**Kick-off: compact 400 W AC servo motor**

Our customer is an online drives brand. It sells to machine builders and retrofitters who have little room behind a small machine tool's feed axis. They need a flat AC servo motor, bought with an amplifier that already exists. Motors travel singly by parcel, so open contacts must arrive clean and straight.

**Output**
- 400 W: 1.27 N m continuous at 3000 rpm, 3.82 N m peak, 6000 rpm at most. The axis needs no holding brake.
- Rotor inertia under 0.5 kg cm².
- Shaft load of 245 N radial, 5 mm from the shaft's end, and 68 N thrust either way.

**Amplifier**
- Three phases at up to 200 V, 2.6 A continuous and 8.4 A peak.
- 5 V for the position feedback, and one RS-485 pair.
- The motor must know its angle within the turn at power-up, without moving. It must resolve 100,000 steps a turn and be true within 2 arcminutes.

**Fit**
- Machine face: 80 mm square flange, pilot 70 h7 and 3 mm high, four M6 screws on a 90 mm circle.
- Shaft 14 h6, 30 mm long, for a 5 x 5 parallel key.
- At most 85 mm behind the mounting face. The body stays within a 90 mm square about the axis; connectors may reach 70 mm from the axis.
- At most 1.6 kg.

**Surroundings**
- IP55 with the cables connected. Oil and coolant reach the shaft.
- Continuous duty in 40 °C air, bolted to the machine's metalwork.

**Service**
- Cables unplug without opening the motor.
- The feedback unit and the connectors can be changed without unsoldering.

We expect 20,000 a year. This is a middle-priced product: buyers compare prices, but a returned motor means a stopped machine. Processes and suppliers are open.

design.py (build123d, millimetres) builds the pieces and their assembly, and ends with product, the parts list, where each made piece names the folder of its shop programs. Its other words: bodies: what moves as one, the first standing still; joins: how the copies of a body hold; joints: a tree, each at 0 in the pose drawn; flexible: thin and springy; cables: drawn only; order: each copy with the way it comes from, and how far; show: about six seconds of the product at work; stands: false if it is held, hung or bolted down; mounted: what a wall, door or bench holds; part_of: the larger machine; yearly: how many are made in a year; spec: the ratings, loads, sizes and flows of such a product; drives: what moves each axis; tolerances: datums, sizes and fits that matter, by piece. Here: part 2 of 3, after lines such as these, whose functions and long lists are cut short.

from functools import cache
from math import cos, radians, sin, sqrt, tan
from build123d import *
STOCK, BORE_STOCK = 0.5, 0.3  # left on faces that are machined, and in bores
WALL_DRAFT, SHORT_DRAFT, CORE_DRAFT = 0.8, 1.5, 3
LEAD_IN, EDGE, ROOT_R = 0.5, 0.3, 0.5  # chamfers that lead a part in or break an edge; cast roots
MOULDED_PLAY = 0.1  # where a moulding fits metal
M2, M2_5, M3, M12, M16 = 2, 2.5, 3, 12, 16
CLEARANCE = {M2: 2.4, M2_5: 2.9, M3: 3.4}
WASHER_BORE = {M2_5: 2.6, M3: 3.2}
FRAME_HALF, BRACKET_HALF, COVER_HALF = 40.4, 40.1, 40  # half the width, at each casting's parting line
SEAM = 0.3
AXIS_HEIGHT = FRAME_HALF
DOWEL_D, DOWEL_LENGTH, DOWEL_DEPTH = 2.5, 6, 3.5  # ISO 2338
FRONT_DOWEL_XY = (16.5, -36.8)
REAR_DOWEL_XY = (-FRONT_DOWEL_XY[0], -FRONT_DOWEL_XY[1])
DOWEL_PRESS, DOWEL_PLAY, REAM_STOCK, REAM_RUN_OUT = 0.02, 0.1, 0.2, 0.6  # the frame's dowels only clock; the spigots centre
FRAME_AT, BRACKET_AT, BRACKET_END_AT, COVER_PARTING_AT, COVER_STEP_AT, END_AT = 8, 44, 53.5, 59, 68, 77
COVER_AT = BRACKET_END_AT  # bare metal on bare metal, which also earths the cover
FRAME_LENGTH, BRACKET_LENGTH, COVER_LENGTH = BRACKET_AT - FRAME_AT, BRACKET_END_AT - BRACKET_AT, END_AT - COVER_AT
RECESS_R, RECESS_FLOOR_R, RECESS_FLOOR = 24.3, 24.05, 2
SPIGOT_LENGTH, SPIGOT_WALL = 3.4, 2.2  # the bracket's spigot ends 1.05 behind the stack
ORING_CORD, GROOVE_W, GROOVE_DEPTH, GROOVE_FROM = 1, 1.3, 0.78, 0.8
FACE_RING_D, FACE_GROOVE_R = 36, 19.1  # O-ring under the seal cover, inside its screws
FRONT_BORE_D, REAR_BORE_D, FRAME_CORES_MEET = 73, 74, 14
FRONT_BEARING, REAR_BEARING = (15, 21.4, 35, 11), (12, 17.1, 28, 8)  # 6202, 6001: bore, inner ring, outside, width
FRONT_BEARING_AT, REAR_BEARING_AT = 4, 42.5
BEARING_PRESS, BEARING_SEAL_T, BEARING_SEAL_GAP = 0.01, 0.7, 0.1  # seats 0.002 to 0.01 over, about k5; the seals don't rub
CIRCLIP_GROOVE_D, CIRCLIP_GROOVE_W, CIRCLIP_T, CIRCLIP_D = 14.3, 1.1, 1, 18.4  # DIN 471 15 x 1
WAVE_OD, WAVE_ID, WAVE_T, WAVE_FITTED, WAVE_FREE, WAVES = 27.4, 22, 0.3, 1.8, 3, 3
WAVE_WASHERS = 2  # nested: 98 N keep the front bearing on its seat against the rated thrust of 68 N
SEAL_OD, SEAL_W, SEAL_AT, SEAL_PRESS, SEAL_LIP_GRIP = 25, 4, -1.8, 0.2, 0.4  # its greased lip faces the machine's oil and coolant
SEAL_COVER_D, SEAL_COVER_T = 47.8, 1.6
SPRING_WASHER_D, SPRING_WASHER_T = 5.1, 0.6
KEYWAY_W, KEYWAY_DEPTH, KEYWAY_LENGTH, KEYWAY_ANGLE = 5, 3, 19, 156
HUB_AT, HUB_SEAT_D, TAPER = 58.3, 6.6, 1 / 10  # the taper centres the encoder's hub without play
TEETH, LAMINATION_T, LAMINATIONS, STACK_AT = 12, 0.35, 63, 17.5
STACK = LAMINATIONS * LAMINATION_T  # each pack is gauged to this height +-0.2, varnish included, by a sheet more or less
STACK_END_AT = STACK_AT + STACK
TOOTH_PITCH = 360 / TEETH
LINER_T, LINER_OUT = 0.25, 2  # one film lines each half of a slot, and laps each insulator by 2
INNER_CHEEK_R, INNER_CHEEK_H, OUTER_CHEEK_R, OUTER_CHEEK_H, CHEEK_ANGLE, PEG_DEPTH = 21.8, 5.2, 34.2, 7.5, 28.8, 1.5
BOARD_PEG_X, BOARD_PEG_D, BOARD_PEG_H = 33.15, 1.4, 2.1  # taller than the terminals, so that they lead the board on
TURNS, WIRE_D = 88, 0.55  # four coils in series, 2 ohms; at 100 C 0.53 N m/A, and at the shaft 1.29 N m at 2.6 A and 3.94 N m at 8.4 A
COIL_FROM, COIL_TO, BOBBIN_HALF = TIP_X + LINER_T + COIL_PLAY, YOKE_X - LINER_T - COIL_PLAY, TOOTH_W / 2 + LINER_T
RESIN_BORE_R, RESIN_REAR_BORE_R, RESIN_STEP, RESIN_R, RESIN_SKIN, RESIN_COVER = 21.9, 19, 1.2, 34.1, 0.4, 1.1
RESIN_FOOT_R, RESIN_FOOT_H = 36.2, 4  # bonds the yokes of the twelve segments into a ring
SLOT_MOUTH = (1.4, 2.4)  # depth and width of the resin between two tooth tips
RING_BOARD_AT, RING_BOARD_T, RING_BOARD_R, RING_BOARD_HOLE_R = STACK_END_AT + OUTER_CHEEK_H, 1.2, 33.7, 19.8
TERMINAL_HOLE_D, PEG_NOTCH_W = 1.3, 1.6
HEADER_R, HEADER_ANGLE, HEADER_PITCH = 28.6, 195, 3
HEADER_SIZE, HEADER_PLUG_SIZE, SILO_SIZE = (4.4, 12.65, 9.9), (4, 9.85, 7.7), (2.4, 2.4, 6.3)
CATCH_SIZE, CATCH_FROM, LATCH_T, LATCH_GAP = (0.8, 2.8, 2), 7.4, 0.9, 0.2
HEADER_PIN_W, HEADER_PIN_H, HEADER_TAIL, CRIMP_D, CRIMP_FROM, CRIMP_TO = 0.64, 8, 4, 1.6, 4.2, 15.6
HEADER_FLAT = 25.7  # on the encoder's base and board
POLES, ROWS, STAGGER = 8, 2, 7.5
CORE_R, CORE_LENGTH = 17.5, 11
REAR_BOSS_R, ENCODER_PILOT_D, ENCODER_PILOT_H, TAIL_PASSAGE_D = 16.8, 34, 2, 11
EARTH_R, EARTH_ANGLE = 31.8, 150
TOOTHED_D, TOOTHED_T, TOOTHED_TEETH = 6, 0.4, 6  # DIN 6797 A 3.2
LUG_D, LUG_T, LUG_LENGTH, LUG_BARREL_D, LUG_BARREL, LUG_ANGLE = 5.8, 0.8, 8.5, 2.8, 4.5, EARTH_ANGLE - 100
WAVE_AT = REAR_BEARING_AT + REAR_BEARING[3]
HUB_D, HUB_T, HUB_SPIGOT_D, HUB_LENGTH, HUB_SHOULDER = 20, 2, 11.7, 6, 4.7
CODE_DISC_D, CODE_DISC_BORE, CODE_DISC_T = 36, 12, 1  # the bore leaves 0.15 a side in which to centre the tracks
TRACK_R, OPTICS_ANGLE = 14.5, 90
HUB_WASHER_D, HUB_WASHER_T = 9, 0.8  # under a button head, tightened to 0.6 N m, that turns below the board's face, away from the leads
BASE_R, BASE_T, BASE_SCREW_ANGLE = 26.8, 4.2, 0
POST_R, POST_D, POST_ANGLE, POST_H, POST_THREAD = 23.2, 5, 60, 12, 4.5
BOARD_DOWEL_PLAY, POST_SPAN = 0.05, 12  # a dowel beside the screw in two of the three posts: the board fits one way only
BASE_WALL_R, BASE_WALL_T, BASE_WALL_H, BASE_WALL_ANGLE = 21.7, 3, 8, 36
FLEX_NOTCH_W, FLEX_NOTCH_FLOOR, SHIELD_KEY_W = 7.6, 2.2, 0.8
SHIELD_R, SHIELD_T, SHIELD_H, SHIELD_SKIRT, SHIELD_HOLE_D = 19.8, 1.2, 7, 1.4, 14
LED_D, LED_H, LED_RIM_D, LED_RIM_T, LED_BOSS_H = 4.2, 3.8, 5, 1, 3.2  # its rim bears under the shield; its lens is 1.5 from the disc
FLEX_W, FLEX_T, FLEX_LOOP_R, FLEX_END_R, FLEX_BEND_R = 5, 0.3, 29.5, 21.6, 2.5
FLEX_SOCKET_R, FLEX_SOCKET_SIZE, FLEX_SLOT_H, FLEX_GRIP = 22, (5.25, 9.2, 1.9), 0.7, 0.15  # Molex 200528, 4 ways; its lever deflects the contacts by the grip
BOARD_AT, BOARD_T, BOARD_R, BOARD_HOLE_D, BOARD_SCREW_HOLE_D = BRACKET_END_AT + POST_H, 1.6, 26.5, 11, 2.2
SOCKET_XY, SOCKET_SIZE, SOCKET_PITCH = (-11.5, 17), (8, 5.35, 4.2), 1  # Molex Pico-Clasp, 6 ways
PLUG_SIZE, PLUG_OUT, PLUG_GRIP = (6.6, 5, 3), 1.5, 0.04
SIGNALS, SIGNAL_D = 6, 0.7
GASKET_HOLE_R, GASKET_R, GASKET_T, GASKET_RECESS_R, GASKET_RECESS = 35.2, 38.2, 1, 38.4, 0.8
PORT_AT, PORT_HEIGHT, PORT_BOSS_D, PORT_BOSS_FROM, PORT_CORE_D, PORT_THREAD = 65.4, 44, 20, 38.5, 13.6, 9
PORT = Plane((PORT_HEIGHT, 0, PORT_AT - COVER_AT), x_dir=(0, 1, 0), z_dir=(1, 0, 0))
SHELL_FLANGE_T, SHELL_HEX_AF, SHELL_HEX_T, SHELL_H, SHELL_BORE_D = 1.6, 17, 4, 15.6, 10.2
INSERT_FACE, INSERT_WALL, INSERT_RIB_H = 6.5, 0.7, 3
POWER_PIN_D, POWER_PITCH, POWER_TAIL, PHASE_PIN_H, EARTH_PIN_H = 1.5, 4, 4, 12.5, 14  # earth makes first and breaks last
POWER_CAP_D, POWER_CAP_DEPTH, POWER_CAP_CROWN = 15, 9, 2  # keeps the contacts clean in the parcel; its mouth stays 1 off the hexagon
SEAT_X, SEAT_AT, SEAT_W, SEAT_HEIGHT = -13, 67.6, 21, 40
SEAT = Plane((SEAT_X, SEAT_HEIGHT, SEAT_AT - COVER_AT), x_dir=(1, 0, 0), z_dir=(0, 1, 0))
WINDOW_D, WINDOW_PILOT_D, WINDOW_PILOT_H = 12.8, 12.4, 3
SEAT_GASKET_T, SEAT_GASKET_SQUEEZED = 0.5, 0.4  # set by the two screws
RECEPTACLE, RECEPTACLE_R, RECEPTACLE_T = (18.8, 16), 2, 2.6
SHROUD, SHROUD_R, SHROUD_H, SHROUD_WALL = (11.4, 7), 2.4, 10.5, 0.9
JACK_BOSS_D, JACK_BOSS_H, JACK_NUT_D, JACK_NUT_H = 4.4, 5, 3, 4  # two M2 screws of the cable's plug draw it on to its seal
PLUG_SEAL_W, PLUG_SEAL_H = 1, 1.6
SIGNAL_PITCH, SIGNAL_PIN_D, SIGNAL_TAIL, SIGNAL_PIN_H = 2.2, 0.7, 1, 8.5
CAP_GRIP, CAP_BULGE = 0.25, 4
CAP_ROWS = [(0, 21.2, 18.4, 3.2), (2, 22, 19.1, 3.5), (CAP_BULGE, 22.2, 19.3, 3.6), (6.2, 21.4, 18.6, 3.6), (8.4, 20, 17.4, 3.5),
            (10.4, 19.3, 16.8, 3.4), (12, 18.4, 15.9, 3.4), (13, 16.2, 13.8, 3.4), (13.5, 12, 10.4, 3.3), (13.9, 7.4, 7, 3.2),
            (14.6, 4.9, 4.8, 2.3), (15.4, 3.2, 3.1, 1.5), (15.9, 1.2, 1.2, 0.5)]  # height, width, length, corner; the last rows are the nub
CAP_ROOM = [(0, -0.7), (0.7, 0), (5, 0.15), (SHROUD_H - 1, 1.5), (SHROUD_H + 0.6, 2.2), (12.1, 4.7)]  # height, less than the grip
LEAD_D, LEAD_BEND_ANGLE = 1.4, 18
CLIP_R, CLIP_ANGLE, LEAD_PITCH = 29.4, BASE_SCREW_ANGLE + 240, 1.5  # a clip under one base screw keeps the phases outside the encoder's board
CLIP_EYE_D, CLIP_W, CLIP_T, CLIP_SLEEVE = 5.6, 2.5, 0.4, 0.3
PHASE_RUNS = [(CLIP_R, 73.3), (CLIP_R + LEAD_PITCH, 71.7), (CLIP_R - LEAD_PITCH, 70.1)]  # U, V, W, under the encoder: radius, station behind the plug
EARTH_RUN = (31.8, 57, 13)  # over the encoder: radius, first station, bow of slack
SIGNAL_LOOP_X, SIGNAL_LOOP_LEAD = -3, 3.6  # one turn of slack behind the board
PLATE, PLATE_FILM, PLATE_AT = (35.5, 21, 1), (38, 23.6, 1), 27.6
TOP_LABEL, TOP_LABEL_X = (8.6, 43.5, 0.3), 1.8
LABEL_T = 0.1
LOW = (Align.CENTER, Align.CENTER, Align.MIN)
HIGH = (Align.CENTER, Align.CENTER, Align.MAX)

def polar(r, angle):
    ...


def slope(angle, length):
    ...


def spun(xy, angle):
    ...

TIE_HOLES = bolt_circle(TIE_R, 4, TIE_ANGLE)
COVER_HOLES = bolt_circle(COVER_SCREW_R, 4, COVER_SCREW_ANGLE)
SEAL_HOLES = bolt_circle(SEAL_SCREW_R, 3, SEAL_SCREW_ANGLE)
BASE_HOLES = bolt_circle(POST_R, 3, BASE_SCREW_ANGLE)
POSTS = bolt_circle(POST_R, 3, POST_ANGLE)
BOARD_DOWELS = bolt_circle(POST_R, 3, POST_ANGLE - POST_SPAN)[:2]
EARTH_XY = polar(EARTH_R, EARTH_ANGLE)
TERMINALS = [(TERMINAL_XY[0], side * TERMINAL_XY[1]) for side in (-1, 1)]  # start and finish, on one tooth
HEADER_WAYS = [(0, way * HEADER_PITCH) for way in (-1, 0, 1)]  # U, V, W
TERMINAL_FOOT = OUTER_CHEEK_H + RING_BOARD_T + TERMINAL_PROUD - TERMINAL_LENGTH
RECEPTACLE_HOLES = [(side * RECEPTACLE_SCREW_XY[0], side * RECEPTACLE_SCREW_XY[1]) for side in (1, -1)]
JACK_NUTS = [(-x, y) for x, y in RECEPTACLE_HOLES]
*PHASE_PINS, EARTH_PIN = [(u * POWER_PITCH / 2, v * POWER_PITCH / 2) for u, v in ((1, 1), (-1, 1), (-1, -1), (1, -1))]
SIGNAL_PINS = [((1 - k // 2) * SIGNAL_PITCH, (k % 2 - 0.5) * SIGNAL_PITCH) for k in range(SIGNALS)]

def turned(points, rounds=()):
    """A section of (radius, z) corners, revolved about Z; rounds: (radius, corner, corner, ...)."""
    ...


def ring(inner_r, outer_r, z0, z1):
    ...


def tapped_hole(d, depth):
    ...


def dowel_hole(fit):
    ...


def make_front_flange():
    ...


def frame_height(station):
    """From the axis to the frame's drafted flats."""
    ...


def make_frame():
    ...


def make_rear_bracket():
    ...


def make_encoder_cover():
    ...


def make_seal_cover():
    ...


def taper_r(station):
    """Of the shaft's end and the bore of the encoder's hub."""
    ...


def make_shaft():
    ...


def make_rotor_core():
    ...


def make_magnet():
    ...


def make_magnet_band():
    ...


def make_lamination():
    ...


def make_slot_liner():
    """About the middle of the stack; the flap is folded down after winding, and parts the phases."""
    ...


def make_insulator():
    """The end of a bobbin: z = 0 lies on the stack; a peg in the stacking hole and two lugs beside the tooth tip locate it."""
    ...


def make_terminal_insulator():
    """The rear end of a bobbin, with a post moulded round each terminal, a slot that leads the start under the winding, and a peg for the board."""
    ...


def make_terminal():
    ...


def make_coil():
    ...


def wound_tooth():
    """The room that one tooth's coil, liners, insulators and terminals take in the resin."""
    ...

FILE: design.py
def make_stator_resin():
    """Epoxy, cast under vacuum round the end turns, the terminals and the connection board, and in the slots' mouths."""
    end = STACK / 2
    board, inner, outer = end + OUTER_CHEEK_H, -end - INNER_CHEEK_H - RESIN_SKIN, -end - OUTER_CHEEK_H - RESIN_SKIN
    top = board + RING_BOARD_T + RESIN_COVER
    with BuildPart() as resin:
        add(turned([(RESIN_BORE_R, -end), (RESIN_BORE_R, inner + LEAD_IN), (RESIN_BORE_R + LEAD_IN, inner), (COIL_TO - 1, outer), (RESIN_R, outer),
                    (RESIN_R, -end - RESIN_FOOT_H), (RESIN_FOOT_R, -end - RESIN_FOOT_H), (RESIN_FOOT_R, -end)]))
        add(turned([(RESIN_BORE_R, end), (RESIN_R, end), (RESIN_R, top), (RESIN_REAR_BORE_R, top), (RESIN_REAR_BORE_R, end + RESIN_STEP), (RESIN_BORE_R, end + RESIN_STEP)]))
        add(ring(RING_BOARD_HOLE_R, RING_BOARD_R, board, board + RING_BOARD_T), mode=Mode.SUBTRACT)
        with Locations((0, 0, board + RING_BOARD_T)), PolarLocations(HEADER_R, 1, HEADER_ANGLE):
            Box(*HEADER_SIZE, align=LOW, mode=Mode.SUBTRACT)
            with Locations(*HEADER_WAYS):
                add(make_header_pin(), mode=Mode.SUBTRACT)
        with PolarLocations(0, TEETH):
            add(wound_tooth(), mode=Mode.SUBTRACT)
        with PolarLocations(RESIN_BORE_R + SLOT_MOUTH[0] / 2, TEETH, TOOTH_PITCH / 2):
            Box(*SLOT_MOUTH, STACK - 2 * PEG_DEPTH)
            Box(SLOT_MOUTH[0] - MOULDED_PLAY, EDGE, STACK)
    return resin.part


def make_connection_board():
    with BuildPart() as board:
        with BuildSketch():
            Circle(RING_BOARD_R)
            Circle(RING_BOARD_HOLE_R, mode=Mode.SUBTRACT)
            with PolarLocations(0, TEETH), Locations(*TERMINALS):
                Circle(TERMINAL_HOLE_D / 2, mode=Mode.SUBTRACT)
            with PolarLocations(BOARD_PEG_X + PEG_NOTCH_W / 2, TEETH):
                SlotOverall(2 * PEG_NOTCH_W, PEG_NOTCH_W, mode=Mode.SUBTRACT)
        extrude(amount=RING_BOARD_T)
    return board.part


def silos():
    """The phase plug's three towers, from the header's foot; a bevelled corner keys each."""
    with BuildPart(mode=Mode.PRIVATE) as towers:
        with BuildSketch(Plane.XY.offset(HEADER_SIZE[2])) as outline:
            with Locations(*HEADER_WAYS):
                Rectangle(*SILO_SIZE[:2])
            chamfer([face.vertices().sort_by(Axis((0, 0, 0), (1, 1, 0)))[0] for face in outline.faces()], LEAD_IN)
        extrude(amount=-SILO_SIZE[2])
    return towers.part


def make_header_pin():
    """Its tail lies on the board's pad."""
    with BuildPart() as pin:
        Box(HEADER_PIN_W, HEADER_PIN_W, HEADER_PIN_H, align=LOW)
        Box(HEADER_TAIL, HEADER_PIN_W, HEADER_PIN_W, align=(Align.MIN, Align.CENTER, Align.MIN))
    return pin.part


def make_crimp_contact():
    with BuildPart() as contact:
        add(ring(0, CRIMP_D / 2, CRIMP_FROM, CRIMP_TO))
        Box(HEADER_PIN_W, HEADER_PIN_W, HEADER_SIZE[2], align=LOW, mode=Mode.SUBTRACT)
    return contact.part


def make_phase_header():
    """X points away from the motor's axis."""
    with BuildPart() as header:
        Box(*HEADER_SIZE, align=LOW)
        add(silos(), mode=Mode.SUBTRACT)
        with Locations(*HEADER_WAYS):
            add(make_header_pin(), mode=Mode.SUBTRACT)
        with BuildSketch(Plane.XZ) as catch, Locations((HEADER_SIZE[0] / 2, CATCH_FROM)):
            Polygon((0, 0), (CATCH_SIZE[0], 0), (CATCH_SIZE[0], EDGE), (0, CATCH_SIZE[2]), align=None)
        extrude(catch.sketch, amount=CATCH_SIZE[1] / 2, both=True)
    return header.part


def make_phase_plug():
    """Its latch rocks on a web, and hooks under the header's catch."""
    seat, top = HEADER_SIZE[2], HEADER_SIZE[2] + HEADER_PLUG_SIZE[2]
    body, barb = HEADER_PLUG_SIZE[0] / 2, HEADER_SIZE[0] / 2 + LATCH_GAP
    arm, web = barb + CATCH_SIZE[0], (CATCH_FROM + top) / 2
    with BuildPart() as plug:
        with Locations((0, 0, seat)):
            Box(*HEADER_PLUG_SIZE, align=LOW)
        add(silos())
        with Locations(*HEADER_WAYS):
            Hole(CRIMP_D / 2)
        with BuildSketch(Plane.XZ) as latch:
            Polygon((barb, CATCH_FROM), (arm, CATCH_FROM - 1.2), (arm + LATCH_T, CATCH_FROM - 1.2), (arm + LATCH_T, top), (arm, top),
                    (arm, web + LATCH_T), (body, web + LATCH_T), (body, web), (arm, web), (arm, CATCH_FROM), align=None)
        extrude(latch.sketch, amount=CATCH_SIZE[1] / 2, both=True)
    return plug.part


def make_disc_hub():
    spigot_r, under = HUB_SPIGOT_D / 2, HUB_SHOULDER - HUB_T
    with BuildPart() as hub:
        add(turned([(taper_r(HUB_AT + EDGE) + EDGE, 0), (spigot_r, 0), (spigot_r, under), (HUB_D / 2, under), (HUB_D / 2, HUB_SHOULDER),
                    (spigot_r, HUB_SHOULDER), (spigot_r, HUB_LENGTH - EDGE), (spigot_r - EDGE, HUB_LENGTH),
                    (taper_r(HUB_AT + HUB_LENGTH), HUB_LENGTH), (taper_r(HUB_AT + EDGE), EDGE)]))
    return hub.part


def make_code_disc():
    return ring(CODE_DISC_BORE / 2, CODE_DISC_D / 2, 0, CODE_DISC_T)


def arc_slots(r, width, middle, span):
    """Three curved slots, evenly round the axis."""
    with BuildSketch(mode=Mode.PRIVATE) as slots:
        for k in range(3):
            with BuildLine(mode=Mode.PRIVATE) as arc:
                CenterArc((0, 0), r, middle + 120 * k - span / 2, span)
            SlotArc(arc.wire(), width)
    return slots.sketch


def flatted(r, flat):
    """A disc with a flat that clears the phase plug."""
    with BuildSketch(mode=Mode.PRIVATE) as outline:
        Circle(r)
        with PolarLocations(flat + r / 2, 1, HEADER_ANGLE):
            Rectangle(r, r, mode=Mode.SUBTRACT)
    return outline.sketch


@cache
def encoder_base_casting():
    bore_r, middle, top = ENCODER_PILOT_D / 2 - BORE_STOCK, POST_ANGLE - POST_SPAN / 2, Plane.XY.offset(BASE_T)
    with BuildPart() as casting:
        extrude(Pos(Z=-STOCK) * flatted(BASE_R, HEADER_FLAT), amount=BASE_T + STOCK, taper=SHORT_DRAFT)
        add(turned([(0, -STOCK), (bore_r - 0.2, -STOCK), (bore_r, BASE_T), (0, BASE_T)]), mode=Mode.SUBTRACT)
        extrude(top * arc_slots(BASE_WALL_R + BASE_WALL_T / 2, BASE_WALL_T, middle, BASE_WALL_ANGLE), amount=BASE_WALL_H - BASE_T, dir=(0, 0, 1), taper=CORE_DRAFT)
        extrude(top * arc_slots(POST_R, POST_D + 2 * slope(2, POST_H - BASE_T), middle, POST_SPAN), amount=POST_H + STOCK - BASE_T, dir=(0, 0, 1), taper=2)
        deck = casting.faces().filter_by(Plane.XY).group_by(Axis.Z)[1][0]
        fillet([edge for wire in deck.inner_wires() if len(wire.edges()) > 1 for edge in wire.edges()], ROOT_R)
        with BuildSketch(Plane.XY.offset(FLEX_NOTCH_FLOOR)):
            with PolarLocations(POST_R, 1, OPTICS_ANGLE):
                Rectangle(BASE_R - 10, FLEX_NOTCH_W)  # way out for the LED's flexible circuit
        extrude(amount=BASE_T, taper=-CORE_DRAFT, mode=Mode.SUBTRACT)
    return casting.part


def make_encoder_base():
    bore_r = ENCODER_PILOT_D / 2
    with BuildPart() as base:
        add(encoder_base_casting())
        split(bisect_by=Plane.XY, keep=Keep.TOP)
        split(bisect_by=Plane.XY.offset(POST_H), keep=Keep.BOTTOM)
        add(turned([(0, 0), (bore_r + LEAD_IN, 0), (bore_r, LEAD_IN), (bore_r, BASE_T), (0, BASE_T)]), mode=Mode.SUBTRACT)
        with Locations(*BASE_HOLES):
            Hole(CLEARANCE[M2_5] / 2)
        with Locations(*[(x, y, POST_H) for x, y in POSTS]):
            add(tapped_hole(M2, POST_THREAD), mode=Mode.SUBTRACT)
        with Locations(*[(x, y, POST_H) for x, y in BOARD_DOWELS]):
            add(dowel_hole(-DOWEL_PRESS), mode=Mode.SUBTRACT)
    return base.part


def make_light_shield():
    """A cup round the code disc; z = 0 lies on the base, and the LED stands on +X."""
    skirt_r, lean = ENCODER_PILOT_D / 2 - MOULDED_PLAY, slope(1, SHIELD_H)
    with BuildPart() as shield:
        add(turned([(SHIELD_HOLE_D / 2, 0), (skirt_r - SHIELD_T, 0), (skirt_r - SHIELD_T + 0.05, -SHIELD_SKIRT), (skirt_r - 0.05, -SHIELD_SKIRT),
                    (skirt_r, 0), (SHIELD_R, 0), (SHIELD_R - lean, SHIELD_H), (SHIELD_R - SHIELD_T, SHIELD_H),
                    (SHIELD_R - SHIELD_T - lean, SHIELD_T), (SHIELD_HOLE_D / 2 + 0.05, SHIELD_T)], [(0.6, 8)]))
        with Locations((skirt_r, 0)):
            Box(2 * (skirt_r - TRACK_R), FLEX_W + 0.6, SHIELD_SKIRT, align=HIGH, mode=Mode.SUBTRACT)
        with Locations((TRACK_R, 0)):
            Cone(LED_D / 2 + 1.2, LED_D / 2 + 1.1, LED_BOSS_H, align=LOW)
            Cone(LED_D / 2 + MOULDED_PLAY, LED_D / 2 + MOULDED_PLAY + 0.05, LED_BOSS_H, align=LOW, mode=Mode.SUBTRACT)
        with Locations((skirt_r + 1.5, 0)), GridLocations(0, FLEX_NOTCH_W - SHIELD_KEY_W - 3 * MOULDED_PLAY, 1, 2):
            Box(2.4, SHIELD_KEY_W, SHIELD_SKIRT - 0.4, align=HIGH)  # keys in the base's notch
    return shield.part


def make_led():
    with BuildPart() as led:
        Cylinder(LED_D / 2, LED_H, align=LOW)
        fillet(led.edges().sort_by(Axis.Z)[-1], LED_D / 2 - 0.5)
        Cylinder(LED_RIM_D / 2, LED_RIM_T, align=HIGH)
    return led.part


def make_led_flex():
    """From under the LED's rim, out through the base and round the board's edge into the socket on its top; z = 0 lies on the base."""
    low, top = -LED_RIM_T - FLEX_T, POST_H - BASE_T + BOARD_T + FLEX_SLOT_H + FLEX_T
    with BuildPart() as flex:
        with BuildSketch(Plane.XZ) as section:
            for less, mode in ((0, Mode.ADD), (FLEX_T, Mode.SUBTRACT)):
                with Locations((0, (low + top) / 2)):
                    RectangleRounded(2 * (FLEX_LOOP_R - less), top - low - 2 * less, FLEX_BEND_R - less, mode=mode)
            for r, z in ((TRACK_R - LED_RIM_D / 2, low), (FLEX_END_R, top)):
                with Locations((r, z)):
                    Rectangle(2 * FLEX_LOOP_R, top - low, align=(Align.MAX, Align.CENTER), mode=Mode.SUBTRACT)
        extrude(section.sketch, amount=FLEX_W / 2, both=True)
    return flex.part


def make_flex_socket():
    """With its lever shut; X points away from the motor's axis."""
    with BuildPart() as socket:
        Box(*FLEX_SOCKET_SIZE, align=LOW)
        with Locations((FLEX_END_R - FLEX_SOCKET_R, 0, FLEX_SLOT_H)):
            Box(FLEX_SOCKET_SIZE[0], FLEX_W + MOULDED_PLAY, FLEX_T - FLEX_GRIP, align=(Align.MIN, Align.CENTER, Align.MIN), mode=Mode.SUBTRACT)
    return socket.part


def make_encoder_board():
    with BuildPart() as board:
        with BuildSketch():
            add(flatted(BOARD_R, HEADER_FLAT))
            Circle(BOARD_HOLE_D / 2, mode=Mode.SUBTRACT)
            for holes, d in ((POSTS, BOARD_SCREW_HOLE_D), (BOARD_DOWELS, DOWEL_D + BOARD_DOWEL_PLAY)):
                with Locations(*holes):
                    Circle(d / 2, mode=Mode.SUBTRACT)
        extrude(amount=BOARD_T)
    return board.part


def plug_body(less=0):
    width, length, height = PLUG_SIZE[0] - less, PLUG_SIZE[1], PLUG_SIZE[2] - less
    with BuildPart(mode=Mode.PRIVATE) as body:
        with Locations((0, SOCKET_SIZE[1] / 2 + PLUG_OUT - length / 2, SOCKET_SIZE[2] / 2)):
            Box(width, length, height)
            with GridLocations(width + 0.3, 0, 2, 1), Locations((0, 0, height / 4)):
                Box(0.3, length, height / 2)  # keys
    return body.part


def make_encoder_socket():
    with BuildPart() as socket:
        Box(*SOCKET_SIZE, align=LOW)
        add(plug_body(PLUG_GRIP), mode=Mode.SUBTRACT)
    return socket.part


def make_encoder_plug():
    return plug_body()


def make_cover_gasket():
    with BuildPart() as gasket:
        with BuildSketch():
            Circle(GASKET_R)
            Circle(GASKET_HOLE_R, mode=Mode.SUBTRACT)
        extrude(amount=GASKET_T)
    return gasket.part


def make_power_receptacle():
    """The metal shell; z = 0 lies on the port's seat, and the cable's plug screws on to the M12 x 1 end."""
    bore_r, groove_r, flange_r = SHELL_BORE_D / 2, M16 / 2 + GROOVE_W, PORT_BOSS_D / 2
    with BuildPart() as shell:
        add(turned([(0, -PORT_THREAD), (M16 / 2 - LEAD_IN, -PORT_THREAD), (M16 / 2, LEAD_IN - PORT_THREAD), (M16 / 2, GROOVE_DEPTH), (groove_r, GROOVE_DEPTH),
                    (groove_r, 0), (flange_r, 0), (flange_r, SHELL_FLANGE_T), (M12 / 2, SHELL_FLANGE_T), (M12 / 2, SHELL_H - EDGE), (M12 / 2 - EDGE, SHELL_H), (0, SHELL_H)]))
        with BuildSketch(Plane.XY.offset(SHELL_FLANGE_T)):
            RegularPolygon(SHELL_HEX_AF / 2, 6, major_radius=False)
        extrude(amount=SHELL_HEX_T)
        Hole(bore_r)
    return shell.part


def make_power_insert():
    """A keyed collar, ribs between the pins, and behind each pin a potted cavity 5 deep for its lead."""
    r = SHELL_BORE_D / 2
    with BuildPart() as insert:
        add(turned([(0, -PORT_THREAD), (r, -PORT_THREAD), (r, SHELL_H), (r - INSERT_WALL, SHELL_H), (r - INSERT_WALL, INSERT_FACE), (0, INSERT_FACE)]))
        with Locations((0, 0, INSERT_FACE)):
            with PolarLocations(0, 2, angular_range=180):
                Box(SHELL_BORE_D - INSERT_WALL, INSERT_WALL, INSERT_RIB_H, align=LOW)
            with Locations((r - INSERT_WALL - EDGE, 0)):
                Box(2 * INSERT_WALL, 2 * INSERT_WALL, SHELL_H - INSERT_FACE, align=LOW)
        with Locations(*PHASE_PINS, EARTH_PIN):
            Hole(POWER_PIN_D / 2)
    return insert.part


def make_power_cap():
    """Screwed on until the cable comes; z = 0 lies on the end of the receptacle's shell."""
    bore_r, r = M12 / 2, POWER_CAP_D / 2
    return turned([(bore_r, -POWER_CAP_DEPTH), (r, -POWER_CAP_DEPTH), (r, POWER_CAP_CROWN), (0, POWER_CAP_CROWN), (0, 0), (bore_r, 0)], [(LEAD_IN, 2)])


def make_receptacle():
    """For the encoder alone: a keyed shroud, a boss for each of the plug's screws, and a pilot in which the wires are potted."""
    width, length = SHROUD
    with BuildPart() as receptacle:
        with BuildSketch():
            RectangleRounded(*RECEPTACLE, RECEPTACLE_R)
        extrude(amount=RECEPTACLE_T)
        with BuildSketch(Plane.XY.offset(RECEPTACLE_T)):
            RectangleRounded(width, length, SHROUD_R)
            RectangleRounded(width - 2 * SHROUD_WALL, length - 2 * SHROUD_WALL, SHROUD_R - SHROUD_WALL, mode=Mode.SUBTRACT)
            with Locations((width / 2 - SHROUD_WALL, 0)):
                Rectangle(2 * SHROUD_WALL, SHROUD_WALL)
        extrude(amount=SHROUD_H - RECEPTACLE_T)
        Cylinder(WINDOW_PILOT_D / 2, WINDOW_PILOT_H, align=HIGH)
        chamfer(receptacle.edges().group_by(Axis.Z)[0], EDGE)
        with Locations(*[(x, y, JACK_BOSS_H) for x, y in JACK_NUTS]):
            Cylinder(JACK_BOSS_D / 2, JACK_BOSS_H - RECEPTACLE_T, align=HIGH)
            Hole(JACK_NUT_D / 2, JACK_NUT_H)
        for holes, d in ((RECEPTACLE_HOLES, CLEARANCE[M2]), (SIGNAL_PINS, SIGNAL_PIN_D)):
            with Locations(*holes):
                Hole(d / 2)
    return receptacle.part


def make_jack_nut():
    return ring(M2 / 2, JACK_NUT_D / 2, -JACK_NUT_H, 0)


def make_plug_seal():
    with BuildPart() as seal:
        with BuildSketch():
            RectangleRounded(SHROUD[0] + 2 * PLUG_SEAL_W, SHROUD[1] + 2 * PLUG_SEAL_W, SHROUD_R + PLUG_SEAL_W)
            RectangleRounded(*SHROUD, SHROUD_R, mode=Mode.SUBTRACT)
        extrude(amount=PLUG_SEAL_H)
    return seal.part


def make_contact(d, tail, height):
    """A pin; its lead is crimped to the tail, inside the moulding."""
    return turned([(0, -tail), (d / 2, -tail), (d / 2, height - d / 2), (d / 4, height), (0, height)])


def make_receptacle_gasket():
    with BuildPart() as gasket:
        with BuildSketch():
            RectangleRounded(RECEPTACLE[0] - 0.4, RECEPTACLE[1] - 0.4, RECEPTACLE_R)
            Circle(WINDOW_D / 2, mode=Mode.SUBTRACT)
            with Locations(*RECEPTACLE_HOLES):
                Circle(CLEARANCE[M2] / 2, mode=Mode.SUBTRACT)
        extrude(amount=SEAT_GASKET_T)
    return gasket.part


@cache
def cap_skin():
    with BuildPart(mode=Mode.PRIVATE) as skin:
        for z, width, length, corner in CAP_ROWS:
            with BuildSketch(Plane.XY.offset(z)):
                RectangleRounded(width, length, corner)
        loft()
    return skin.part


@cache
def cap_room():
    width, length = RECEPTACLE[0] - 2 * CAP_GRIP, RECEPTACLE[1] - 2 * CAP_GRIP
    with BuildPart(mode=Mode.PRIVATE) as room:
        for z, less in CAP_ROOM:
            with BuildSketch(Plane.XY.offset(z)):
                RectangleRounded(width - less, length - less, RECEPTACLE_R)
        loft(ruled=True)
    return room.part


def make_cap():
    with BuildPart() as cap:
        add(cap_skin())
        add(cap_room(), mode=Mode.SUBTRACT)
    return cap.part


def make_label(length, width, corner):
    with BuildPart() as label:
        with BuildSketch():
            RectangleRounded(length, width, corner)
        extrude(amount=LABEL_T)
    return label.part


def make_rating_plate():
    return make_label(*PLATE)


def make_plate_film():
    return make_label(*PLATE_FILM)


def make_top_label():
    return make_label(*TOP_LABEL)


def ball_row(bore, outside):
    """The radius of a bearing's pitch circle and of its balls."""
    return (bore + outside) / 4, 0.15 * (outside - bore)


def make_inner_ring(bore, middle, outside, width):
    pitch_r, ball_r = ball_row(bore, outside)
    with BuildPart() as inner:
        add(ring(bore / 2, middle / 2, 0, width))
        chamfer(inner.edges().filter_by(GeomType.CIRCLE).group_by(SortBy.RADIUS)[0], EDGE)
        with Locations((0, 0, width / 2)):
            Torus(pitch_r, ball_r + 0.02, mode=Mode.SUBTRACT)
    return inner.part


def make_outer_ring(bore, middle, outside, width):
    pitch_r, ball_r = ball_row(bore, outside)
    with BuildPart() as outer:
        add(ring(2 * pitch_r - middle / 2, outside / 2, 0, width))
        chamfer(outer.edges().filter_by(GeomType.CIRCLE).group_by(SortBy.RADIUS)[-1], EDGE)
        for z in (EDGE, width - EDGE - BEARING_SEAL_T):
            add(ring(middle / 2 + BEARING_SEAL_GAP, pitch_r + ball_r, z, z + BEARING_SEAL_T))
        with Locations((0, 0, width / 2)):
            Torus(pitch_r, ball_r)
    return outer.part


def make_circlip():
    with BuildPart() as clip:
        with BuildSketch():
            with Locations((-0.4, 0)):
                Circle(CIRCLIP_D / 2)
            with Locations((CIRCLIP_D / 2 - 0.7, 0)), GridLocations(0, 4.4, 1, 2):
                Circle(1.7)
                Circle(0.85, mode=Mode.SUBTRACT)
            Circle(CIRCLIP_GROOVE_D / 2, mode=Mode.SUBTRACT)
            Rectangle(CIRCLIP_D, 1.4, align=(Align.MIN, Align.CENTER), mode=Mode.SUBTRACT)
        extrude(amount=CIRCLIP_T)
    return clip.part


def make_wave_washer():
    """As fitted: WAVE_FREE high when free."""
    steps, rise = 12, WAVE_FITTED - WAVE_T
    with BuildPart() as wave:
        for k in range(steps + 1):
            with BuildSketch(Plane.XZ.rotated((0, 0, 360 / WAVES * k / steps))):
                with Locations((WAVE_ID / 2, rise * (1 - cos(radians(360 * k / steps))) / 2)):
                    Rectangle((WAVE_OD - WAVE_ID) / 2, WAVE_T, align=Align.MIN)
        loft()
    with BuildPart() as washer:
        with PolarLocations(0, WAVES):
            add(wave.part)
    return washer.part


def make_lip_seal():
    """At its free sizes: larger than its pocket, and smaller than the shaft at the lip."""
    r, shaft_r, wall, lip_end = (SEAL_OD + SEAL_PRESS) / 2, FRONT_BEARING[0] / 2, 1.2, SEAL_W - 0.8
    lip_r, heel_r, back_r = shaft_r - SEAL_LIP_GRIP / 2, shaft_r + 0.6, shaft_r + 1.8
    return turned([(heel_r, 0), (r, 0), (r, SEAL_W), (r - wall, SEAL_W), (r - wall, wall), (back_r, wall), (back_r, lip_end),
                   (heel_r, lip_end), (lip_r, lip_end - 1), (lip_r, lip_end - 1.2)])


def make_o_ring(inside_d):
    with BuildPart() as o_ring:
        Torus((inside_d + ORING_CORD) / 2, ORING_CORD / 2)
    return o_ring.part


def make_earth_lug():
    with BuildPart() as lug:
        Cylinder(LUG_D / 2, LUG_T, align=LOW)
        Box(LUG_LENGTH, LUG_BARREL_D - 0.6, LUG_T, align=(Align.MIN, Align.CENTER, Align.MIN))
        with BuildSketch(Plane.YZ.offset(LUG_LENGTH)), Locations((0, LUG_BARREL_D / 2)):
            Circle(LUG_BARREL_D / 2 - 0.05)
        extrude(amount=-LUG_BARREL)
        Hole(WASHER_BORE[M3] / 2)
    return lug.part


def make_earth_washer():
    with BuildPart() as washer:
        with BuildSketch():
            Circle(TOOTHED_D / 2)
            Circle(WASHER_BORE[M3] / 2, mode=Mode.SUBTRACT)
            with PolarLocations(TOOTHED_D / 2, TOOTHED_TEETH):
                Rectangle(1.4, 1.2, mode=Mode.SUBTRACT)
        extrude(amount=TOOTHED_T)
    return washer.part


def make_lead_clip():
    """As bent shut round the three phase leads; X points away from the motor's axis."""
    reach, wall, room = CLIP_R - POST_R, CLIP_T + 2 * CLIP_SLEEVE, 2 * LEAD_PITCH + LEAD_D
    with BuildPart() as clip:
        Cylinder(CLIP_EYE_D / 2, CLIP_T, align=LOW)
        Box(reach, CLIP_W, CLIP_T, align=(Align.MIN, Align.CENTER, Align.MIN))
        with BuildSketch(Plane.XZ), Locations((reach, wall + LEAD_D / 2)):
            SlotOverall(room + 2 * wall, LEAD_D + 2 * wall)
            SlotOverall(room, LEAD_D, mode=Mode.SUBTRACT)
        extrude(amount=CLIP_W / 2 + CLIP_SLEEVE, both=True)
        Hole(WASHER_BORE[M2_5] / 2)
    return clip.part


def make_washer(bore, outside, thickness):
    return ring(bore / 2, outside / 2, 0, thickness)


def make_dowel():
    with BuildPart() as dowel:
        Cylinder(DOWEL_D / 2, DOWEL_LENGTH, align=LOW)
        chamfer(dowel.edges().filter_by(GeomType.CIRCLE), 0.2)
    return dowel.part


def screw_shank(d, length):
    return [(0, -length), (0.38 * d, -length), (d / 2, 0.12 * d - length), (d / 2, 0)]


def make_cap_screw(d, length):
    head_r, key = {M2_5: (2.25, 2), M3: (2.75, 2.5)}[d]
    with BuildPart() as screw:
        add(turned([*screw_shank(d, length), (head_r, 0), (head_r, 0.9 * d), (head_r - 0.09 * d, d), (0, d)]))
        with BuildSketch(Plane.XY.offset(d)):
            RegularPolygon(key / 2, 6, major_radius=False)
        extrude(amount=-0.55 * d, mode=Mode.SUBTRACT)
    return screw.part


def make_pan_screw(d, length):
    head_r, head_h = {M2: (2, 1.6), M2_5: (2.5, 2.1), M3: (2.8, 2.4)}[d]
    with BuildPart() as screw:
        add(turned([*screw_shank(d, length), (head_r, 0), (head_r, head_h), (0, head_h)], [(0.55 * head_h, 5)]))
        with BuildSketch(Plane.XY.offset(head_h)):
            Rectangle(1.1 * d, 0.25 * d)
            Rectangle(0.25 * d, 1.1 * d)
        extrude(amount=-0.6 * head_h, mode=Mode.SUBTRACT)
    return screw.part


def make_button_screw(d, length):
    head_r, head_h, key = 2.85, 1.65, 2
    with BuildPart() as screw:
        add(turned([*screw_shank(d, length), (head_r, 0), (head_r, 0.3), (2.3, 1.35), (1.3, head_h), (0, head_h)], [(1.7, 6)]))
        with BuildSketch(Plane.XY.offset(head_h)):
            RegularPolygon(key / 2, 6, major_radius=False)
        extrude(amount=-1.1, mode=Mode.SUBTRACT)
    return screw.part


def at(station, turn=0, xy=(0, 0)):
    """A place on the motor's axis, or beside it, with Z toward the rear."""
    return Plane.YZ.offset(station).location * Pos(0, AXIS_HEIGHT) * Pos(*xy) * Rot(0, 0, turn)


FORWARD = Rot(180, 0, 0)

ON_SEAT = at(COVER_AT) * SEAT.location
ON_GASKET = ON_SEAT * Pos(Z=SEAT_GASKET_SQUEEZED)
ON_PORT = at(COVER_AT) * PORT.location
ON_RING_BOARD = at(RING_BOARD_AT + RING_BOARD_T, HEADER_ANGLE) * Pos(HEADER_R, 0)
ON_BOARD = at(BOARD_AT + BOARD_T, xy=SOCKET_XY)
ON_SIDE = Location((PLATE_AT, -frame_height(PLATE_AT), AXIS_HEIGHT), (0, 0, WALL_DRAFT)) * Rot(90, 0, 0)
ON_TOP = Location((BRACKET_AT + BRACKET_LENGTH / 2 + SEAM / 2, TOP_LABEL_X, AXIS_HEIGHT + BRACKET_HALF - slope(SHORT_DRAFT, (BRACKET_LENGTH - SEAM) / 2 + STOCK)), (0, -SHORT_DRAFT, 0))
TOOTH_ANGLES = [TOOTH_PITCH * k for k in range(TEETH)]
ROW_PLACES = [at(STACK_AT + row * CORE_LENGTH, KEYWAY_ANGLE + row * STAGGER) for row in range(ROWS)]
SEAL_WASHER_AT = RECESS_FLOOR - SEAL_COVER_T - SPRING_WASHER_T
SHIELD_AT = BRACKET_END_AT + BASE_T
CLIPPED_LEADS_AT = SHIELD_AT + CLIP_T + 2 * CLIP_SLEEVE + LEAD_D / 2

if __name__ == "__main__":
    lamination, liner, coil, core, magnet = make_lamination(), make_slot_liner(), make_coil(), make_rotor_core(), make_magnet()
    insulator, terminal_insulator, terminal = make_insulator(), make_terminal_insulator(), make_terminal()
    dowel, wave_washer = make_dowel(), make_wave_washer()
    assembly = Compound(children=[
        at(0) * make_front_flange(),  # Front flange-1
        at(FRAME_AT) * make_frame(),  # Frame-1
        at(BRACKET_AT) * make_rear_bracket(),  # Rear bracket-1
        at(COVER_AT) * make_encoder_cover(),  # Encoder cover-1
        at(RECESS_FLOOR) * make_seal_cover(),  # Seal cover-1
        at(0, KEYWAY_ANGLE) * make_shaft(),  # Shaft-1
        *[place * core for place in ROW_PLACES],  # Rotor core
        *[place * Rot(0, 0, 360 * k / POLES) * magnet for place in ROW_PLACES for k in range(POLES)],  # Magnet
        at(STACK_AT) * make_magnet_band(),  # Magnet band-1
        *[at(STACK_AT + k * LAMINATION_T, a) * lamination for a in TOOTH_ANGLES for k in range(LAMINATIONS)],  # Lamination
        *[at(STACK_AT, a) * FORWARD * insulator for a in TOOTH_ANGLES],  # Insulator
        *[at(STACK_END_AT, a) * terminal_insulator for a in TOOTH_ANGLES],  # Terminal insulator
        *[at(STACK_END_AT + TERMINAL_FOOT, a) * Pos(*p) * terminal for a in TOOTH_ANGLES for p in TERMINALS],  # Terminal
        *[at(STACK_AT + STACK / 2, a) * side * liner for a in TOOTH_ANGLES for side in (Location(), FORWARD)],  # Slot liner
        *[at(STACK_AT + STACK / 2, a) * coil for a in TOOTH_ANGLES],  # Coil
        at(RING_BOARD_AT) * make_connection_board(),  # Connection board-1
        ON_RING_BOARD * make_phase_header(),  # Phase header-1
        *[ON_RING_BOARD * Pos(*p) * make_header_pin() for p in HEADER_WAYS],  # Header pin
        ON_RING_BOARD * make_phase_plug(),  # Phase plug-1
        *[ON_RING_BOARD * Pos(*p) * make_crimp_contact() for p in HEADER_WAYS],  # Crimp contact
        at(STACK_AT + STACK / 2) * make_stator_resin(),  # Stator resin-1
        at(FRONT_BEARING_AT) * make_inner_ring(*FRONT_BEARING),  # Front bearing inner ring-1
        at(FRONT_BEARING_AT) * make_outer_ring(*FRONT_BEARING),  # Front bearing outer ring-1
        at(REAR_BEARING_AT) * make_inner_ring(*REAR_BEARING),  # Rear bearing inner ring-1
        at(REAR_BEARING_AT) * make_outer_ring(*REAR_BEARING),  # Rear bearing outer ring-1
        at(FRONT_BEARING_AT - CIRCLIP_T) * make_circlip(),  # Circlip-1
        *[at(WAVE_AT + k * WAVE_T) * wave_washer for k in range(WAVE_WASHERS)],  # Wave washer
        at(SEAL_AT + SEAL_W) * FORWARD * make_lip_seal(),  # Lip seal-1
        at(FRAME_AT + GROOVE_FROM + GROOVE_W / 2) * make_o_ring(FRONT_BORE_D - 2 * GROOVE_DEPTH),  # Front O-ring-1
        at(BRACKET_AT - GROOVE_FROM - GROOVE_W / 2) * make_o_ring(REAR_BORE_D - 2 * GROOVE_DEPTH),  # Rear O-ring-1
        at(RECESS_FLOOR + GROOVE_DEPTH / 2) * make_o_ring(FACE_RING_D),  # Seal cover O-ring-1
        *[at(z - DOWEL_LENGTH / 2, xy=p) * dowel for z, p in ((FRAME_AT, FRONT_DOWEL_XY), (BRACKET_AT, REAR_DOWEL_XY))],  # Dowel
        *[at(BRACKET_END_AT, xy=p) * make_cap_screw(M3, 50) for p in TIE_HOLES],  # Tie screw
        *[at(SEAL_WASHER_AT, xy=p) * make_washer(WASHER_BORE[M2_5], SPRING_WASHER_D, SPRING_WASHER_T) for p in SEAL_HOLES],  # Spring washer
        *[at(SEAL_WASHER_AT, xy=p) * FORWARD * make_pan_screw(M2_5, 6) for p in SEAL_HOLES],  # Seal cover screw
        at(BRACKET_END_AT) * make_encoder_base(),  # Encoder base-1
        *[at(BOARD_AT - DOWEL_DEPTH, xy=p) * dowel for p in BOARD_DOWELS],  # Board dowel
        at(SHIELD_AT, CLIP_ANGLE) * Pos(POST_R, 0) * make_lead_clip(),  # Lead clip-1
        *[at(SHIELD_AT + lift, xy=p) * make_cap_screw(M2_5, 8) for p, lift in zip(BASE_HOLES, (0, 0, CLIP_T))],  # Base screw
        at(SHIELD_AT, OPTICS_ANGLE) * make_light_shield(),  # Light shield-1
        at(SHIELD_AT, xy=polar(TRACK_R, OPTICS_ANGLE)) * make_led(),  # LED-1
        at(SHIELD_AT, OPTICS_ANGLE) * make_led_flex(),  # LED flex-1
        at(HUB_AT) * make_disc_hub(),  # Disc hub-1
        at(HUB_AT + HUB_SHOULDER) * make_code_disc(),  # Code disc-1
        at(HUB_AT + HUB_LENGTH) * make_washer(WASHER_BORE[M3], HUB_WASHER_D, HUB_WASHER_T),  # Hub washer-1
        at(HUB_AT + HUB_LENGTH + HUB_WASHER_T) * make_button_screw(M3, 6),  # Hub screw-1
        at(BOARD_AT) * make_encoder_board(),  # Encoder board-1
        *[at(BOARD_AT + BOARD_T, xy=p) * make_pan_screw(M2, 5) for p in POSTS],  # Board screw
        at(BOARD_AT + BOARD_T, OPTICS_ANGLE) * Pos(FLEX_SOCKET_R, 0) * make_flex_socket(),  # Flex socket-1
        ON_BOARD * make_encoder_socket(),  # Encoder socket-1
        ON_BOARD * make_encoder_plug(),  # Encoder plug-1
        at(BRACKET_END_AT, LUG_ANGLE, EARTH_XY) * make_earth_lug(),  # Earth lug-1
        at(BRACKET_END_AT + LUG_T, xy=EARTH_XY) * make_earth_washer(),  # Earth washer-1
        at(BRACKET_END_AT + LUG_T + TOOTHED_T, xy=EARTH_XY) * make_pan_screw(M3, 5),  # Earth screw-1
        at(BRACKET_END_AT) * make_cover_gasket(),  # Cover gasket-1
        *[at(COVER_STEP_AT, xy=p) * make_button_screw(M3, 20) for p in COVER_HOLES],  # Cover screw
        ON_SEAT * make_receptacle_gasket(),  # Receptacle gasket-1
        ON_GASKET * make_receptacle(),  # Receptacle-1
        *[ON_GASKET * Pos(*p) * make_contact(SIGNAL_PIN_D, SIGNAL_TAIL, SIGNAL_PIN_H) for p in SIGNAL_PINS],  # Signal contact
        *[ON_GASKET * Pos(*p, JACK_BOSS_H) * make_jack_nut() for p in JACK_NUTS],  # Jack nut
        ON_GASKET * Pos(Z=RECEPTACLE_T) * make_plug_seal(),  # Plug seal-1
        *[ON_GASKET * Pos(*p, RECEPTACLE_T) * make_pan_screw(M2, 6) for p in RECEPTACLE_HOLES],  # Receptacle screw
        ON_GASKET * make_cap(),  # Cap-1
        ON_PORT * make_power_receptacle(),  # Power receptacle-1
        ON_PORT * make_power_insert(),  # Power insert-1
        *[ON_PORT * Pos(*p) * make_contact(POWER_PIN_D, POWER_TAIL, PHASE_PIN_H) for p in PHASE_PINS],  # Power contact
        ON_PORT * Pos(*EARTH_PIN) * make_contact(POWER_PIN_D, POWER_TAIL, EARTH_PIN_H),  # Earth contact-1
        ON_PORT * Pos(Z=GROOVE_DEPTH / 2) * make_o_ring(M16),  # Port O-ring-1
        ON_PORT * Pos(Z=SHELL_H) * make_power_cap(),  # Power cap-1
        ON_SIDE * make_rating_plate(),  # Rating plate-1
        ON_SIDE * Pos(Z=LABEL_T) * make_plate_film(),  # Plate film-1
        ON_TOP * make_top_label(),  # Top label-1
    ])


def point(x, y, station):
    """A point of the product, from its place in the cross-section and its station."""
    return [round(station, 2), round(x, 2), round(AXIS_HEIGHT + y, 2)]


def lead(d, colour, *stops):
    """A wire through (x, y, station, direction) stops; the direction in the same order."""
    return {"d": d, "finish": f"{colour} plastic", "through": [["stator", point(x, y, z), [round(w[k], 2) for k in (2, 0, 1)]] for x, y, z, w in stops]}


REARWARD, UPWARD, OUTWARD = (0, 0, 1), (0, 1, 0), (1, 0, 0)


def signal_contact(pin):
    """Stops into the receptacle's pilot and at the pin's tail."""
    return [(SEAT_X + pin[0], SEAT_HEIGHT + SEAT_GASKET_SQUEEZED - depth, SEAT_AT - pin[1], UPWARD) for depth in (WINDOW_PILOT_H, SIGNAL_TAIL)]


def run_to_pin(run, first_angle, last_angle, pin):
    """Stops round the encoder, then out through the power insert to the pin's tail."""
    (r, first, bow), last, way, steps = run, PORT_AT + pin[1], 90 if last_angle > first_angle else -90, 4
    angles = [first_angle + k * (last_angle - first_angle) / steps for k in range(steps + 1)]
    return [*[(*polar(r, a), first + k * (last - first) / steps + (bow if k == steps / 2 else 0), (*polar(1, a + way), 0)) for k, a in enumerate(angles)],
            *[(PORT_HEIGHT - depth, pin[0], last, OUTWARD) for depth in (PORT_THREAD, POWER_TAIL)]]


def phase_lead(k, colour):
    x, y = spun((HEADER_R, HEADER_WAYS[k][1]), HEADER_ANGLE)
    plug = [(x, y, RING_BOARD_AT + RING_BOARD_T + z, REARWARD) for z in (CRIMP_TO, HEADER_SIZE[2] + HEADER_PLUG_SIZE[2])]
    (r, station), angle = PHASE_RUNS[k], HEADER_ANGLE + LEAD_BEND_ANGLE
    crest = (*polar(r, angle), station, (*polar(1, angle + 90), 0))
    clip = (*spun((r, -CLIP_W / 2 - CLIP_SLEEVE), CLIP_ANGLE), CLIPPED_LEADS_AT, (*polar(1, CLIP_ANGLE + 90), 0))
    return lead(LEAD_D, colour, *plug, crest, clip, *run_to_pin((r, CLIPPED_LEADS_AT, 0), CLIP_ANGLE, 360 - LEAD_BEND_ANGLE, PHASE_PINS[k]))


def earth_lead():
    way = polar(1, LUG_ANGLE)
    x, y = (c + LUG_LENGTH * w for c, w in zip(EARTH_XY, way))
    return lead(LEAD_D, "green", (x, y, BRACKET_END_AT + LUG_BARREL_D / 2, (*way, 0)), *run_to_pin(EARTH_RUN, EARTH_ANGLE - 2 * LEAD_BEND_ANGLE, LEAD_BEND_ANGLE, EARTH_PIN))


def signal_lead(k, colour):
    x, y = SOCKET_XY[0] + ((SIGNALS - 1) / 2 - k) * SOCKET_PITCH, SOCKET_XY[1] + SOCKET_SIZE[1] / 2 + PLUG_OUT
    station, loop = BOARD_AT + BOARD_T + SOCKET_SIZE[2] / 2, []
    for quarter in range(5):
        out_x, out_y = polar(SIGNAL_LOOP_X - x, 180 - 90 * quarter)
        loop.append((SIGNAL_LOOP_X + out_x, y + out_y, station + SIGNAL_LOOP_LEAD * quarter / 4, (*polar(1, 90 - 90 * quarter), 0)))
    return lead(SIGNAL_D, colour, *loop, *signal_contact(SIGNAL_PINS[k]))


def copies(name, count, first=1):
    return [f"{name}-{k}" for k in range(first, first + count)]


def put(names, way=None, travel=20, **how):
    step = {"put": [names] if isinstance(names, str) else names, **how}
    return {**step, "from": way, "travel": travel} if way else step


def fit(d, size, *heights):
    """A round face of a piece, at these heights along its Z, and the band of its diameter."""
    return [{"at": [d / 2, 0, z], "size": size} for z in heights]


def across(angle):
    """A way in the cross-section."""
    return [0, *(round(v, 4) for v in polar(1, angle))]


FRONT, REAR, ABOVE, SIDE, FAR_SIDE = [-1, 0, 0], [1, 0, 0], [0, 0, 1], [0, -1, 0], [0, 1, 0]
STACKS = [copies("Lamination", LAMINATIONS, 1 + k * LAMINATIONS) for k in range(TEETH)]
INSULATORS, TERMINAL_INSULATORS, COILS = (copies(name, TEETH) for name in ("Insulator", "Terminal insulator", "Coil"))
LINERS, TERMINAL_PAIRS = ([copies(name, 2, 1 + 2 * k) for k in range(TEETH)] for name in ("Slot liner", "Terminal"))
MAGNET_ROWS = [copies("Magnet", POLES, 1 + row * POLES) for row in range(ROWS)]
HEADER_UNIT = "Molex Micro-Fit 43650-0325 header, gold-plated, 3 ways, 600 V 8.5 A, 125 C"
PLUG_UNIT = "Molex Micro-Fit 43645-0300 plug with gold-plated crimp contacts, 3 ways, 600 V 8.5 A, 125 C"
FRONT_BEARING_UNIT, REAR_BEARING_UNIT = (f"ball bearing {size}-2RZ/C3, sealed without contact" for size in (6202, 6001))
RECEPTACLE_UNIT = "encoder receptacle, 6 pins, 30 V 1 A, sealed, screw-locked by two M2, with potted wires"
POWER_UNIT = "M12 S-coded panel receptacle, 3 + PE, 630 V 12 A, IP67, M16 x 1.5, with potted leads"
PAINT = "#4b4a5c paint"
SPIGOT_LANDS = (GROOVE_FROM / 2, SPIGOT_LENGTH - 2 * EDGE)
FRAME_BAND = [-0.03, 0]  # M7
PILOT_BAND, FRONT_SEAT_BAND, REAR_SEAT_BAND = [-0.01, 0.02], [-0.01, 0.015], [-0.01, 0.011]  # on the sizes as drawn: 70 h7, 35 H7, 28 H7

product = {
    "name": "AC servo motor, 400 W, 80 mm flange",
    "yearly": 20000,
    "part_of": "machine tool axis",
    "stands": False,
    "mounted": ["Front flange-1"],
    "pieces": {
        "Front flange": {"folder": "front_flange", "material": "aluminium A380", "finish": PAINT},
        "Frame": {"folder": "frame", "material": "aluminium A380", "finish": PAINT},
        "Rear bracket": {"folder": "rear_bracket", "material": "aluminium A380", "finish": PAINT},
        "Encoder cover": {"folder": "encoder_cover", "material": "aluminium A380", "finish": PAINT},
        "Seal cover": {"folder": "seal_cover", "material": "aluminium A380", "finish": PAINT},
        "Shaft": {"folder": "shaft", "material": "steel C45", "finish": "bright steel"},
        "Rotor core": {"folder": "rotor_core", "material": "sintered steel", "finish": "steel"},
        "Lamination": {"folder": "lamination", "material": "electrical steel M270-35A", "finish": "steel"},
        "Insulator": {"folder": "insulator", "material": "PBT-GF30 V0", "finish": "#e6dcc0 plastic"},
        "Terminal insulator": {"folder": "terminal_insulator", "material": "PBT-GF30 V0", "finish": "#e6dcc0 plastic"},
        "Connection board": {"folder": "connection_board", "material": "FR4", "finish": "green plastic"},
        "Disc hub": {"folder": "disc_hub", "material": "aluminium 6061-T6", "finish": "aluminium"},
        "Encoder base": {"folder": "encoder_base", "material": "aluminium A380", "finish": "aluminium"},
        "Light shield": {"folder": "light_shield", "material": "PBT-GF30", "finish": "black plastic"},
        "Encoder board": {"folder": "encoder_board", "material": "FR4", "finish": "green plastic"},
        "Cover gasket": {"folder": "cover_gasket", "material": "rubber NBR", "finish": "black rubber"},
        "Cap": {"folder": "cap", "material": "TPE", "finish": "#2b2729 plastic"},
        "Rating plate": {"folder": "rating_plate", "material": "PET", "finish": "white plastic"},
        "Plate film": {"folder": "plate_film", "material": "PET", "finish": "clear"},
        "Top label": {"folder": "top_label", "material": "PET", "finish": "white plastic"},
        "Magnet": {"bought": "NdFeB arc magnet N42SH, 3.55 x 12.9 x 10.9, nickel plated", "finish": "chrome", "grams": 3.1},
        "Magnet band": {"bought": "glass-fibre banding tape with epoxy, 0.2", "finish": "clear", "grams": 1},
        "Coil": {"bought": f"enamelled copper wire {WIRE_D}, class F, {TURNS} turns", "material": "copper", "finish": "copper", "grams": 14.6},
        # The winding line draws the film from its roll, as it does the wire, and creases and cuts it
        "Slot liner": {"bought": f"polyester slot insulation film {LINER_T} x 26, class B", "material": "PET", "finish": "white plastic", "grams": 0.23},
        "Terminal": {"bought": "bobbin terminal pin 1 x 6.5, tinned", "material": "phosphor bronze", "finish": "zinc steel", "grams": 0.04},
        "Phase header": {"bought": HEADER_UNIT, "finish": "black plastic", "grams": 0.7},
        "Header pin": {"bought": HEADER_UNIT, "material": "brass C260", "finish": "brass", "grams": 0.04},
        "Phase plug": {"bought": PLUG_UNIT, "finish": "black plastic", "grams": 0.5},
        "Crimp contact": {"bought": PLUG_UNIT, "material": "phosphor bronze", "finish": "brass", "grams": 0.08},
        "Stator resin": {"bought": "epoxy potting resin", "finish": "clear", "grams": 26},
        "Front bearing inner ring": {"bought": FRONT_BEARING_UNIT, "material": "bearing steel 100Cr6", "finish": "steel"},
        "Front bearing outer ring": {"bought": FRONT_BEARING_UNIT, "material": "bearing steel 100Cr6", "finish": "steel"},
        "Rear bearing inner ring": {"bought": REAR_BEARING_UNIT, "material": "bearing steel 100Cr6", "finish": "steel"},
        "Rear bearing outer ring": {"bought": REAR_BEARING_UNIT, "material": "bearing steel 100Cr6", "finish": "steel"},
        "Circlip": {"bought": "circlip DIN 471 15 x 1", "material": "spring steel", "finish": "blackened steel", "grams": 0.8, "flexible": True},
        "Wave washer": {"bought": f"bearing preload wave washer 22 x 27.4 x 0.3, free height {WAVE_FREE}, 49 N at {WAVE_FITTED}", "material": "spring steel", "finish": "blackened steel", "grams": 0.5, "flexible": True},
        "Lip seal": {"bought": f"shaft seal SC 15 x {SEAL_OD} x {SEAL_W} NBR", "material": "rubber NBR", "finish": "black rubber", "grams": 2.3},
        "Front O-ring": {"bought": "ORING 70x1", "material": "rubber NBR", "finish": "black rubber"},  # stretched 2% in its groove
        "Rear O-ring": {"bought": "ORING 71x1", "material": "rubber NBR", "finish": "black rubber"},  # likewise
        "Seal cover O-ring": {"bought": f"ORING {FACE_RING_D}x1", "material": "rubber NBR", "finish": "black rubber"},
        "Dowel": {"bought": "ISO2338 2.5x6"},
        "Tie screw": {"bought": "ISO4762 M3x50", "finish": "blackened steel"},
        "Spring washer": {"bought": "spring washer DIN 127 2.5, captive", "material": "spring steel", "finish": "blackened steel", "grams": 0.06},
        "Seal cover screw": {"bought": "ISO7045 M2.5x6", "finish": "blackened steel"},
        "Board dowel": {"bought": "ISO2338 2.5x6"},
        "Base screw": {"bought": "ISO4762 M2.5x8"},
        "Lead clip": {"bought": f"bendable wire clip with M2.5 eye, tinned steel {CLIP_W} x {CLIP_T}, silicone sleeve, 150 C", "material": "steel DC01", "finish": "black plastic", "grams": 0.3},
        "LED": {"bought": "infrared LED 850 nm with collimating lens, 50 mA", "finish": "clear", "grams": 0.2},
        "LED flex": {"bought": "polyimide flat cable, 4 ways at 1, 5 x 0.3", "finish": "#d9821e plastic", "grams": 0.08, "flexible": True},
        "Flex socket": {"bought": "Molex 200528-0040 flat-cable socket with lever clamp, 4 ways, 105 C", "finish": "white plastic", "grams": 0.15},
        "Code disc": {"bought": "chromed glass code disc 36 x 12 x 1 for iC-PN3356, three tracks of 256, 255 and 240 lines", "material": "glass", "finish": "chrome", "grams": 2.3},
        "Hub washer": {"bought": "large washer ISO 7093 M3", "material": "stainless steel 304", "finish": "steel", "grams": 0.35},
        "Hub screw": {"bought": "ISO7380 M3x6"},
        "Board screw": {"bought": "ISO7045 M2x5"},
        "Encoder socket": {"bought": "Molex Pico-Clasp 202396-0607 socket, 6 ways, 1 A, 105 C", "finish": "#e0902c plastic", "grams": 0.15},
        "Encoder plug": {"bought": "Molex Pico-Clasp plug, 6 ways, 1 A, 105 C", "finish": "white plastic", "grams": 0.1},
        "Earth lug": {"bought": "crimp ring terminal M3 for 0.5 mm2, tinned", "material": "copper", "finish": "zinc steel", "grams": 0.4},
        "Earth washer": {"bought": "toothed lock washer DIN 6797 A 3.2", "material": "spring steel", "finish": "zinc steel", "grams": 0.05},
        "Earth screw": {"bought": "ISO7045 M3x5", "finish": "zinc steel"},
        "Cover screw": {"bought": "ISO7380 M3x20", "finish": "blackened steel"},
        "Receptacle gasket": {"bought": "flat gasket of the receptacle, 0.5 NBR", "material": "rubber NBR", "finish": "black rubber", "grams": 0.1},
        "Receptacle": {"bought": RECEPTACLE_UNIT, "material": "PBT-GF30 V0", "finish": "black plastic", "grams": 2.1},
        "Signal contact": {"bought": RECEPTACLE_UNIT, "material": "brass C260", "finish": "brass", "grams": 0.03},
